We've got a customer who sells gripper spares to packaging lines under their own name, and they want a bellows vacuum suction cup in the 52 mm class with a G1/8 male fitting. It hangs from a robot's wrist and picks up carton board and textured plastic, so it will always leak a bit and there'll be paper fibre in the air. That dust mustn't reach the ejector. Figure on 20,000 a year. It's a wear item bought by the dozen, so keep it cheap, and whatever wears out should be renewable by hand at the robot, with no glue.

Their vacuum runs from -20 to -90 kPa. It has to carry 4 kg hanging at -60 kPa with a safety factor of two, and the pull-off rating is 109 N at -90 kPa. Stack heights vary, so it needs at least 10 mm of stroke, has to cope with work 10 degrees out of level, and must spring back on its own. The arm shouldn't need more than 20 N to press it through that stroke. Most work is flat, some is domed down to a 35 mm radius, and nothing hard may touch it. The clear patch on the smallest pack is 60 mm across. Total height is 45 mm at most including the thread, mass 25 g at most, indoors at 15 to 40 C. The holder has a parallel G1/8 port with 8 mm of thread and a flat face 16 mm across.

The work goes to a contract manufacturer with the usual spread: moulding of plastics and rubber, sheet metal, machining, printing for samples, and outside suppliers for coatings, seals and catalogue parts.

# The design

**1. What the cup has to hold**

- Hanging load: 4 kg x 9.81 x 2 = 78 N at -60 kPa. That needs 78 / 0.06 = 1,310 mm2 under vacuum, a circle 41 mm across.
- Rating: 109 N at -90 kPa needs 1,210 mm2, or 39 mm. The hanging load therefore sets the size.
- Slope: 10 degrees across a 53 mm rim is a height difference of 9.2 mm, so tilt uses nearly the same travel as the stroke.

The free lip is 53 mm across. Its smooth sealing band starts at about 44.3 mm, which encloses 1,540 mm2. Flattened, the lip spreads to about 55 mm at most, inside the 60 mm patch.

**2. One fold, because none is too short and two are too tall**

A plain cup has only its lip to give. This lip's underside rises 4.9 mm from the work to the waist, so a plain cup misses 10 mm of stroke. A second fold of the same shape would add about 11 mm of height and take the unit from 39.9 to about 51 mm, over the 45 mm limit.

One fold fits. The lip gives about 5 mm and the fold the other 6 mm of an 11 mm stroke, out of 12 mm of rise between waist and shoulder. The fold is 46 mm across and the waist 33 mm.

**3. The wall is hinge, guide and return spring**

The wall varies with its job:

- The upper cone carries the pull into the neck. It thins from 2.1 mm to about 1.9 mm towards the fold.
- The lower cone thins from 1.6 to 1.4 mm, so it bends first.
- The waist is 1.6 mm thick. It lets the lip follow sloping work.
- The lip thickens from 1.6 to about 2 mm at its rim.

I estimate 15 N to press through 11 mm. That is still to be tested.

The material is polyurethane (TPU) of 60 Shore A throughout, for its resistance to wear on board. Silicone's heat range is not needed at 15 to 40 C. A softer second shot for the lip would seal better on texture, but its bond would lie at the waist, the most flexed bend, and it needs a dearer tool.

**4. Keeping the air moving under a flattened lip**

Once the lip lies flat, it can shut the outer area off from the vacuum. Sixteen channels, 1.5 mm wide and 0.35 mm deep, run from the waist outwards. Ribs would do the same job but could hold the rim off the work, so the air ways are sunk. They end about 4 mm inside the rim and leave the sealing band unbroken. Eight low domes sit on top of the lip.

**5. No metal on the work**

The metal spigot ends 18 mm above the free lip plane, so 7 mm remains at 11 mm of stroke. On light work the vacuum can fold the cup further. Six rubber stops therefore hang round the spigot and reach 3 mm below its nose. Flat work meets them at 15 mm of stroke, a 35 mm dome after only about 7.5 mm, because its crown is already 9 mm inside the cup at first touch. A dome of 35 mm radius resting on them stays about 2 mm off the metal before the rubber squashes. Gaps of just over 5 mm between the stops pass the air.

**6. A neck that snaps on and can be peeled off**

Bonding the rubber to the metal would scrap the fitting with every worn cup. Instead the neck grips a ridged spigot:

- The shank is 14 mm in a free bore of 13.2 mm, a 6% stretch that seals.
- The ridge is 18 mm, with a nearly square upper face. At 109 N that face carries 109 / 89 mm2 = 1.2 MPa, which is high for this rubber. The neck wall is therefore 6.9 mm thick, so that it resists opening over the ridge.
- A 30 degree lead-in and a rounded nose start the spigot in the neck's 15 mm mouth. The bore has to stretch 36% to pass the ridge, so the spigot is wetted first.
- The shank flares to 15.8 mm under the collar and fills the mouth with the same 0.4 mm squeeze per side.

**7. A light stud with a thin wall**

The fitting is aluminium 6061-T6. Its volume gives about 7 g; in brass it would be about 23 g, and with the cup on it the unit would break the 25 g limit. Tightening to 3 N m gives about 3 / (0.2 x 0.0097) = 1.5 kN. The thinnest section under full thread is beside the filter seat, 19 mm2, so the axial stress is at most 81 MPa against a yield of about 276 MPa. A moulded plastic stud would creep at that stress. The twist of tightening and the hoop stress from the pressed sleeve come on top; the three together must be worked out before release.

The stud is 6.9 mm long and fits the 8 mm port. The collar has two flats for a 16 mm spanner.

A face O-ring, 10 x 1.5 in nitrile, seals on the holder's flat. Its groove runs from 10.2 to 14.2 mm, inside the 16 mm face, and is 1.15 mm deep: 23% squeeze and about 76% fill. Vacuum pulls the ring inwards, where the groove's inner wall supports it.

**8. A coarse filter in the stud**

A woven stainless disc, 6.8 mm across with 0.4 mm openings, lies on a ledge in the stud. It is 55% open: 15.5 mm2, as much as a 4.4 mm bore. That loss of flow is the price of the filter. Single paper fibres are thinner than the openings and can pass end-on; a finer weave would stop more of them but clog sooner. A pressed brass sleeve with a 6 mm bore nips the disc by 0.04 mm. Fully clogged, the filter is pushed towards the ejector with 0.09 MPa x 38.5 mm2 = 3.5 N at most. The interference of 0.013 to 0.043 mm holds it without glue or thread.

**Making 20,000 a year**

- *Cup:* injection moulded in one shot. The cavity forms the neck and upper cone, two side splits form the lower cone, waist and lip top, and a core forms the inside. The parting lines lie on the fold's widest line, on the lip's upper edge and where the two splits meet, all off the sealing band. The warm piece is blown off the core and stretches 31% as its 29.8 mm waist passes the 39.0 mm fold core. The stops have 5 degrees of draft. A film gate round the neck's mouth avoids a weld line, and the collar hides its scar.
- *Fitting:* the stud side is turned and threaded from bar and parted off with a plain stub. The mill holds the stub to cut the flats and the groove; its cutter passes the thread by 0.24 mm. The stub is then turned into the spigot. The piece is tumbled and anodised black.
- *Sleeve:* turned from brass C360 in one chucking, tumbled and nickel plated. Seat and sleeve are held to size as coated.
- *Bought:* O-ring and mesh disc.

**Assembly and service**

1. Lay the mesh on its ledge from the stud end.
2. Press in the sleeve until its flange seats.
3. Slip the O-ring over the thread and stretch it 2% into its groove.
4. Wet the spigot with a volatile assembly aid. Push the cup on with a 25 x 3 mm tube, put in through the lip and bearing on the rubber stops, until the collar seats.
5. Screw the unit into the holder by the flats.

To renew the cup, peel the neck off sideways and push on a new one; the fitting stays in the holder. To clean the mesh, unscrew the fitting and blow through the stud. There are no cables, and the only supply is the holder's vacuum.

**Check against the brief**

| Target | Verdict |
|---|---|
| 4 kg at -60 kPa, factor two | To be tested. The area is enough: 1,540 mm2 x 0.06 MPa = 92 N against 78 N, before the cup distorts. At -20 kPa it gives only 31 N, less than the 39 N that 4 kg weighs, so the line must prove -60 kPa before it lifts such a pack |
| 109 N at -90 kPa | To be tested. The wetted neck's hold on the ridge is unproven, and softer rubber or a wide bore cuts into it |
| 10 mm stroke | To be tested on flat work; laid out for 11 mm, and flat work meets the stops only at 15 mm. Missed on a 35 mm dome: 16.6 - 9.1 = 7.5 mm. Spigot and stops must sit at least 2.5 mm higher above the lip, for which the 45 mm height has room |
| 20 N to press | To be tested; estimate 15 N |
| 10 degrees of slope, spring-back | To be tested; laid out for 12 degrees, less as the fold closes |
| Flat and 35 mm radius work, no hard contact | To be tested: about 2 mm clear on a dome before the stops squash; the squash under load and the seal on domes are unproven. The sealing band starts about 1 to 3 mm above such a dome, so the lip must be reshaped, or shown by calculation to draw down that far |
| 60 mm patch | Met: 53 mm free, about 55 mm flat |
| 45 mm height | Met: 39.9 mm |
| 25 g | Met: specified at 20.5 g, from the volumes; to be weighed |
| G1/8 port and 16 mm face | Met |
| Fibre kept from the ejector | Missed for fine dust and single fibres, which pass the 0.4 mm openings; flakes and clumps are stopped. A finer filter ahead of the ejector, not in the model that follows, must be chosen and its flow checked before release |
| 15 to 40 C | To be tested at both ends |
| Renewed by hand, no glue | No glue: met. Push-on force to be tested; about 50 N if well wetted, more if not |
| Low cost | Not costed; needs prices for all five pieces and the cup's mould at 20,000 a year |

One other trade-off remains. The rated stroke has no hard stop, only the closing cones and then the rubber.

The cup also holds no vacuum of its own, so it drops the load if the supply fails, and on leaking board a check valve only delays the fall. The instructions to be packed with every dozen, still to be written, must therefore call for a guard round the robot that keeps people out of reach of a falling pack. The guard is part of the packaging line, not of the cup.

design.py (build123d, millimetres) builds the pieces and their assembly, and ends with product, the parts list, where each made piece names the folder of its shop programs. Its other words: bodies: what moves as one, the first standing still; joins: how the copies of a body hold; joints: a tree, each at 0 in the pose drawn; order: each copy with the way it comes from, and how far; show: about six seconds of the product at work; stands: false if it is held, hung or bolted down; mounted: what a wall, door or bench holds; flexes: a piece that bends as the hinge; part_of: the larger machine; carries: the load of its use; yearly: how many are made in a year; spec: the ratings, loads, sizes and flows of such a product; turn: leaves its place by turning; drives: what moves each axis; tools: tool points with their payload; tolerances: datums, sizes and fits that matter, by piece.

FILE: design.py
"""Single-bellows vacuum suction cup, 52 mm class, on a G1/8 male fitting with a mesh filter."""

from math import cos, radians, sin, tan

from build123d import *


# Cup, outside. z = 0 is the plane in which the free lip meets the work.
CUP_H = 27
LIP_D, LIP_EDGE = 53, 2
LIP_SLOPE = 25.5
DOMES, DOME_CIRCLE = 8, 41.6
DOME_D, DOME_H = 3.4, 0.5
WAIST_D, WAIST_R = 33, 1.8
LOWER_SLOPE = 44
FOLD_D, FOLD_Z, BEAD_R = 46, 14, 1.5
TROUGH_R = 1
UPPER_SLOPE = 32
SHOULDER_D, SHOULDER_Z, SHOULDER_R = 28, 19.9, 0.5
NECK_D, NECK_H, NECK_BLEND_R = 27, 5.8, 3

# Cup, inside
WAIST_WALL = 1.6
UNDER_SLOPE = 27.5  # the lip thickens to 2 at its rim
LOWER_INSIDE_SLOPE = 42  # the lower cone thins to 1.4 at the fold
UPPER_INSIDE_SLOPE = 30
FOLD_INSIDE_R, INSIDE_R = 0.6, 0.5
POCKET_D = 18.4  # room for the spigot's ridge
STRETCH = 0.8  # the neck is drawn free, this much narrower than the spigot that it seals on
EAVES_D, EAVES_Z = 21, 19.4  # a circle on the inside of the upper cone
STOPS, STOP_CIRCLE, STOP_Z = 6, 22.8, 15  # rubber stops round the spigot; they keep flat and R29 work off the metal
STOP_L, STOP_W, STOP_DRAFT = 6.5, 3.4, 5  # the air passes between them
CHANNELS, CHANNEL_R, CHANNEL_DEPTH = 16, 1, 0.35  # air ways under the flattened lip, sunk so that the rim stays down
CHANNEL_END_D, CHANNEL_L = 43, 9  # the smooth sealing band lies outside
ROOT = 0.3  # how far domes and stops reach into the wall

# Fitting. z = 0 is the collar's underside.
THREAD_D, THREAD_MINOR, THREAD_PITCH = 9.728, 8.566, 0.907  # ISO 228-1 G1/8 A
STUD_L, STUD_TIP_D = 6.9, 8.4  # four full turns; they strip at 12 kN, and 3 N m of tightening gives 1.5 kN
RELIEF_D, RELIEF_L = 8.3, 2
COLLAR_D, COLLAR_H, COLLAR_CHAMFER = 19, 6, 0.6
FLATS, FLATS_TURN = 16, -25.5  # ISO 691 spanner, size 16
GROOVE_ID, GROOVE_OD = 10.2, 14.2
GROOVE_DEPTH = 1.15  # squeezes the O-ring by 23% and is 76% full
AIR_BORE = 6
COUNTERBORE_D = 7.7
SEAT_D, LEAD_IN = 7, 0.3  # H7, for the filter; it ends above the relief, which keeps its full wall
SHANK_D, GRIP_L = 14, 6
FLARE_D, FLARE_L = 15.8, 2.5  # the shank's root fills the neck's mouth, a funnel of 20 degrees
RIDGE_D, RIDGE_LAND, RIDGE_EDGE = 18, 0.4, 0.2
SPIGOT_L, SPIGOT_LEAD, SPIGOT_NOSE_R = 9, 30, 1  # the nose centres in the mouth; the wetted neck goes on by hand
FUNNEL_D = 13  # the air bore's mouth, at 45 degrees

# Filter and O-ring
FLANGE_D = 7.6
FLANGE_T, SLEEVE_L = 0.5, 3.5
SLEEVE_PRESS = 0.035  # interference in its seat
FIT_BAND = 0.015  # IT7, for seat and sleeve as coated
NOSE_L, NOSE_STEP = 0.4, 0.15  # the sleeve's 20 degree nose
MESH_D, MESH_OPENING, MESH_WIRE = 6.8, 0.4, 0.14  # 55% open, as much as a bore of 4.4
MESH_NIP = 0.04  # the sleeve flattens the weave's rim by so much
ORING_BORE, ORING_CORD = 10, 1.5

# Work
STROKE, TILT = 11, 12  # the stroke takes 15 N
VACUUM_BAR, PULL_OFF_N = -0.9, 109  # the highest rating
PAYLOAD_KG = 4  # half the pull-off force at -60 kPa


def toward(point, angle, distance):
    """The point that lies so far from point, in the direction of angle."""
    return point[0] + distance * cos(radians(angle)), point[1] + distance * sin(radians(angle))


def at_height(point, slope, z):
    """Where the line through point with that slope reaches z."""
    return point[0] + (z - point[1]) / tan(radians(slope)), z


def at_radius(point, slope, r):
    """Where the line through point with that slope reaches r."""
    return r, point[1] + (r - point[0]) * tan(radians(slope))


def crossing(p, p_slope, q, q_slope):
    """Where two such lines meet."""
    gap = at_radius(q, q_slope, p[0])[1] - p[1]
    return at_radius(p, p_slope, p[0] + gap / (tan(radians(p_slope)) - tan(radians(q_slope))))


def corner(sketch, point):
    return sketch.vertices().sort_by_distance((*point, 0))[0]


FITTING_TOP = COLLAR_H + STUD_L
THREAD_FROM = COLLAR_H + RELIEF_L
MESH_T = 2 * MESH_WIRE
SEAT_DEPTH = SLEEVE_L + MESH_T - MESH_NIP
SPIGOT_TIP = at_height((RIDGE_D / 2, -GRIP_L - RIDGE_LAND), 90 - SPIGOT_LEAD, -SPIGOT_L)
MOUTH_D = FLARE_D - STRETCH
LIP_RIM = (LIP_D / 2, LIP_EDGE)
WAIST_CENTRE = at_radius(toward(LIP_RIM, 90 - LIP_SLOPE, WAIST_R), -LIP_SLOPE, WAIST_D / 2 + WAIST_R)
WAIST_Z = WAIST_CENTRE[1]
OUTSIDE, MIDWALL, INSIDE = WAIST_R, WAIST_R + WAIST_WALL / 2, WAIST_R + WAIST_WALL


def waist(angle, radius):
    """A point on the bend of the waist; 180 degrees is its narrowest line."""
    return toward(WAIST_CENTRE, angle, radius)


def bend(start, end, radius):
    """Three points of an arc on the bend of the waist."""
    return [waist(angle, radius) for angle in (start, (start + end) / 2, end)]


def make_bellows():
    """The cup, one moulding: neck, upper cone, fold, lower cone, waist and lip."""
    shoulder, neck_foot = (SHOULDER_D / 2, SHOULDER_Z), (NECK_D / 2, CUP_H - NECK_H)
    bead_low, bead_high = [(FOLD_D / 2 - BEAD_R, FOLD_Z + side * BEAD_R) for side in (-1, 1)]
    cone_out, cone_in = waist(90 + LOWER_SLOPE, OUTSIDE), waist(90 + LOWER_INSIDE_SLOPE, INSIDE)
    lip_top, lip_under = waist(270 - LIP_SLOPE, OUTSIDE), waist(270 - UNDER_SLOPE, INSIDE)
    trough_low, trough_high = at_height(cone_out, LOWER_SLOPE, bead_low[1]), at_height(shoulder, -UPPER_SLOPE, bead_high[1])
    eaves = at_radius((EAVES_D / 2, EAVES_Z), -UPPER_INSIDE_SLOPE, POCKET_D / 2)
    fold_in = crossing(cone_in, LOWER_INSIDE_SLOPE, eaves, -UPPER_INSIDE_SLOPE)
    bore, mouth, pocket = (SHANK_D - STRETCH) / 2, (MOUTH_D / 2, CUP_H), (POCKET_D / 2, CUP_H - GRIP_L)
    dome_at = at_radius(LIP_RIM, -LIP_SLOPE, DOME_CIRCLE / 2)
    channel_at = at_radius(lip_under, -UNDER_SLOPE, CHANNEL_END_D / 2)
    with BuildPart() as dome:
        ball_r = (DOME_D**2 / 4 + DOME_H**2) / (2 * DOME_H)
        with Locations((0, 0, DOME_H - ball_r)):
            Sphere(ball_r)
        split(bisect_by=Plane.XY.offset(-ROOT))
    with BuildPart() as channel:  # it runs out in the bend of the waist
        with Locations((0, 0, CHANNEL_DEPTH - CHANNEL_R)):
            Cylinder(CHANNEL_R, CHANNEL_L, rotation=(0, 90, 0), align=(Align.CENTER, Align.CENTER, Align.MAX))
            Sphere(CHANNEL_R, rotation=(0, 90, 0))
    with BuildPart() as stop:
        with BuildSketch(Plane.XY.offset(eaves[1] + ROOT)):
            SlotOverall(STOP_L, STOP_W, rotation=90)
        extrude(amount=STOP_Z - eaves[1] - ROOT, taper=STOP_DRAFT)
        fillet(stop.edges().group_by(Axis.Z)[0], INSIDE_R)
    with BuildPart() as bellows:
        with BuildSketch(Plane.XZ) as wall:
            with BuildLine():
                # Outside, from the lip's rim up to the neck
                Polyline((LIP_D / 2, 0), LIP_RIM, lip_top)
                ThreePointArc(bend(270 - LIP_SLOPE, 90 + LOWER_SLOPE, OUTSIDE))
                Polyline(cone_out, trough_low, bead_low)
                ThreePointArc(bead_low, (FOLD_D / 2, FOLD_Z), bead_high)
                Polyline(bead_high, trough_high, shoulder, neck_foot, (NECK_D / 2, CUP_H), mouth)
                # Funnel and stepped bore
                Polyline(mouth, (bore, CUP_H - FLARE_L), (bore, pocket[1]), pocket, eaves)
                # Chamber and the lip's underside
                Polyline(eaves, fold_in, cone_in)
                ThreePointArc(bend(90 + LOWER_INSIDE_SLOPE, 270 - UNDER_SLOPE, INSIDE))
                Polyline(lip_under, at_height(lip_under, -UNDER_SLOPE, 0), (LIP_D / 2, 0))
            make_face()
            for point, radius in ((trough_low, TROUGH_R), (trough_high, TROUGH_R), (shoulder, SHOULDER_R), (neck_foot, NECK_BLEND_R),
                                  (fold_in, FOLD_INSIDE_R), (pocket, INSIDE_R)):
                fillet(corner(wall, point), radius)
        revolve(axis=Axis.Z)
        with PolarLocations(0, DOMES):
            with Locations(Location((dome_at[0], 0, dome_at[1]), (0, LIP_SLOPE, 0))):
                add(dome.part)
        with PolarLocations(0, CHANNELS, start_angle=180 / CHANNELS):
            with Locations(Location((channel_at[0], 0, channel_at[1]), (0, UNDER_SLOPE, 0))):
                add(channel.part, mode=Mode.SUBTRACT)
        with PolarLocations(STOP_CIRCLE / 2, STOPS, start_angle=180 / STOPS):
            add(stop.part)
        stop_roots = [edge for edge in bellows.edges(Select.NEW) if edge.center().Z > STOP_Z + 2 * INSIDE_R]
        fillet(stop_roots, INSIDE_R)
    return bellows.part


def make_fitting():
    """Threaded stud, spanner collar and ridged spigot round the air bore."""
    tip_chamfer, relief_chamfer = (THREAD_D - STUD_TIP_D) / 2, (THREAD_D - RELIEF_D) / 2
    seat_mouth, ledge = FITTING_TOP - FLANGE_T, FITTING_TOP - SEAT_DEPTH
    with BuildPart() as fitting:
        with BuildSketch(Plane.XZ) as outline:
            Polygon(
                # Stud, ISO 228-1 G1/8 A, and its relief
                (COUNTERBORE_D / 2, FITTING_TOP), (STUD_TIP_D / 2, FITTING_TOP), (THREAD_D / 2, FITTING_TOP - tip_chamfer),
                (THREAD_D / 2, THREAD_FROM + relief_chamfer), (RELIEF_D / 2, THREAD_FROM), (RELIEF_D / 2, COLLAR_H),
                # Collar
                (FLATS / 2, COLLAR_H), (COLLAR_D / 2, COLLAR_H - COLLAR_CHAMFER), (COLLAR_D / 2, 0),
                # Spigot with flared root, ridge and lead-in
                (FLARE_D / 2, 0), (SHANK_D / 2, -FLARE_L), (SHANK_D / 2, -GRIP_L),
                (RIDGE_D / 2 - RIDGE_EDGE, -GRIP_L), (RIDGE_D / 2, -GRIP_L - RIDGE_EDGE), (RIDGE_D / 2, -GRIP_L - RIDGE_LAND), SPIGOT_TIP,
                # Funnel
                (FUNNEL_D / 2, -SPIGOT_L), (AIR_BORE / 2, (FUNNEL_D - AIR_BORE) / 2 - SPIGOT_L),
                # Ledge for the mesh and seat of the sleeve
                (AIR_BORE / 2, ledge), (SEAT_D / 2, ledge), (SEAT_D / 2, seat_mouth - LEAD_IN),
                (SEAT_D / 2 + NOSE_STEP, seat_mouth), (COUNTERBORE_D / 2, seat_mouth),
                align=None)
            fillet(corner(outline, SPIGOT_TIP), SPIGOT_NOSE_R)
        revolve(axis=Axis.Z)
        # Face groove of the O-ring
        with BuildSketch(Plane.XY.offset(COLLAR_H)):
            Circle(GROOVE_OD / 2)
            Circle(GROOVE_ID / 2, mode=Mode.SUBTRACT)
        extrude(amount=-GROOVE_DEPTH, mode=Mode.SUBTRACT)
        # Two spanner flats
        with BuildSketch():
            with PolarLocations(FLATS / 2, 2):
                Rectangle(COLLAR_D - FLATS, COLLAR_D, align=(Align.MIN, Align.CENTER))
        extrude(amount=COLLAR_H, mode=Mode.SUBTRACT)
    return fitting.part


def make_sleeve():
    """Rim of the filter: pressed into the stud, it clamps the mesh on its ledge. z = 0 is the flange's top."""
    shank = (SEAT_D + SLEEVE_PRESS) / 2
    with BuildPart() as sleeve:
        with BuildSketch(Plane.XZ):
            Polygon((AIR_BORE / 2, 0), (AIR_BORE / 2, -SLEEVE_L), (shank - NOSE_STEP, -SLEEVE_L), (shank, NOSE_L - SLEEVE_L),
                    (shank, -FLANGE_T), (FLANGE_D / 2, -FLANGE_T), (FLANGE_D / 2, 0), align=None)
        revolve(axis=Axis.Z)
    return sleeve.part


def make_mesh_filter():
    """Bought disc of woven wire, drawn as a flat grid with a closed rim, simplified"""
    pitch = MESH_OPENING + MESH_WIRE
    count = int(MESH_D / pitch)
    with BuildPart() as mesh:
        with BuildSketch():
            Circle(MESH_D / 2)
            grid = GridLocations(pitch, pitch, count, count).local_locations
            with Locations([cell for cell in grid if cell.position.length < AIR_BORE / 2]):
                Rectangle(MESH_OPENING, MESH_OPENING, mode=Mode.SUBTRACT)
        extrude(amount=MESH_T)
    return mesh.part


def make_o_ring():
    """Nitrile face seal between the collar and the holder."""
    with BuildPart() as o_ring:
        Torus((ORING_BORE + ORING_CORD) / 2, ORING_CORD / 2)
    return o_ring.part


if __name__ == "__main__":
    assembly = Compound(children=[
        Location((0, 0, CUP_H), (0, 0, FLATS_TURN)) * make_fitting(),  # Fitting-1
        Location((0, 0, CUP_H + FITTING_TOP)) * make_sleeve(),  # Sleeve-1
        Location((0, 0, CUP_H + COLLAR_H - GROOVE_DEPTH + ORING_CORD / 2)) * make_o_ring(),  # O-ring-1
        Location((0, 0, CUP_H + FITTING_TOP - SEAT_DEPTH)) * make_mesh_filter(),  # Mesh filter-1
        Location((0, 0, 0)) * make_bellows(),  # Bellows-1
    ])

product = {
    "name": "Bellows suction cup, 52 mm, with G1/8 male fitting",
    "yearly": 20000,
    "part_of": "robot's vacuum gripper",
    "pieces": {
        "Fitting": {"folder": "fitting", "material": "aluminium 6061-T6", "finish": "#1e1e20 anodised",
                    "threads": [{"male": True, "d": THREAD_D, "pitch": THREAD_PITCH, "from": [0, 0, FITTING_TOP], "to": [0, 0, THREAD_FROM]}]},
        "Sleeve": {"folder": "sleeve", "material": "brass C360", "finish": "nickel"},
        "O-ring": {"bought": f"ORING {ORING_BORE}x{ORING_CORD}", "material": "rubber NBR", "finish": "black rubber"},
        "Mesh filter": {"bought": f"woven wire mesh filter disc {MESH_D} mm, {MESH_OPENING} mm openings, {MESH_WIRE} mm wire",
                        "material": "stainless steel 304", "finish": "stainless steel", "grams": 0.02},
        "Bellows": {"folder": "bellows", "material": "TPU", "finish": "#14962d plastic"},
    },
    # The movements are seen from the work: the lip stays on it, and the gripper carries the fitting.
    "bodies": {
        "lip": ["Bellows-1"],
        "fitting": ["Fitting-1", "Sleeve-1", "O-ring-1", "Mesh filter-1"],
    },
    "joins": [
        ["Sleeve-1", "Fitting-1", "press"],  # it nips the mesh, which is cleaned by blowing through the stud
        ["O-ring-1", "Fitting-1", "press"],
        ["Bellows-1", "Fitting-1", "snap"],  # the neck stretches over the ridge, and is peeled off sideways to change the cup
    ],
    # The press fit alone keeps sleeve and mesh out of the vacuum line.
    "tolerances": {
        "Fitting": {"features": [{"at": [SEAT_D / 2, 0, FITTING_TOP - SEAT_DEPTH / 2], "size": "H7"}]},
        "Sleeve": {"features": [{"at": [(SEAT_D + SLEEVE_PRESS) / 2, 0, -SLEEVE_L / 2], "size": "js7"}]},
    },
    # The bellows is guide and return spring.
    # The rated stroke has no hard stop: past it the cones close on each other, and at 15 the work meets the rubber stops
    "joints": [
        {"name": "bellows", "type": "turn-slide", "on": "lip", "moves": "fitting", "flexes": "Bellows-1",
         "at": [0, 0, WAIST_Z], "axis": [0, 0, -1], "about": [0, 1, 0], "range": {"slide": [0, STROKE], "turn": [-TILT, TILT]}},
    ],
    # No motor, board or cable: the only supply is the holder's vacuum, -20 to -90 kPa, through the stud.
    "drives": [],
    "tools": [{"on": "Bellows-1", "at": [0, 0, 0], "payload_kg": PAYLOAD_KG}],
    "order": [
        {"put": ["Fitting-1"]},
        {"put": ["Mesh filter-1"], "from": [0, 0, 1], "travel": 10},
        {"put": ["Sleeve-1"], "from": [0, 0, 1], "travel": 10},
        {"put": ["O-ring-1"], "from": [0, 0, 1], "travel": 15},
        # The spigot is wetted with a volatile assembly aid; a 25 x 3 tube, put in through the lip, pushes on the rubber stops
        {"put": ["Bellows-1"], "from": [0, 0, -1], "travel": 15},
    ],
    "show": [
        {"move": {"bellows.turn": TILT}, "seconds": 1.2},
        {"move": {"bellows.turn": -TILT}, "seconds": 1.2},
        {"move": {"bellows.turn": 0, "bellows.slide": STROKE / 2}, "seconds": 1.2},
        {"move": {"bellows.slide": STROKE}, "seconds": 0.4},
        {"move": {"bellows.slide": STROKE}, "seconds": 0.8},
        {"move": {"bellows.slide": 0}, "seconds": 1.2},
    ],
    "stands": False,  # it hangs by its thread in the gripper's holder
    "mounted": ["Fitting-1"],
    "carries": [{"on": ["Bellows-1"], "newtons": round(PAYLOAD_KG * 9.81)}],
    "spec": {
        "size": [LIP_D, LIP_D, CUP_H + FITTING_TOP],
        "grams": 20.5,
        "mates": [["Fitting-1", "G1/8"]],
        "loads": [{"on": "Bellows-1", "newtons": PULL_OFF_N, "way": [0, 0, -1]}],
        "flows": [{"of": "air", "bar": VACUUM_BAR, "in": [0, 0, 1], "out": [0, 0, CUP_H + FITTING_TOP - 1]}],
    },
}
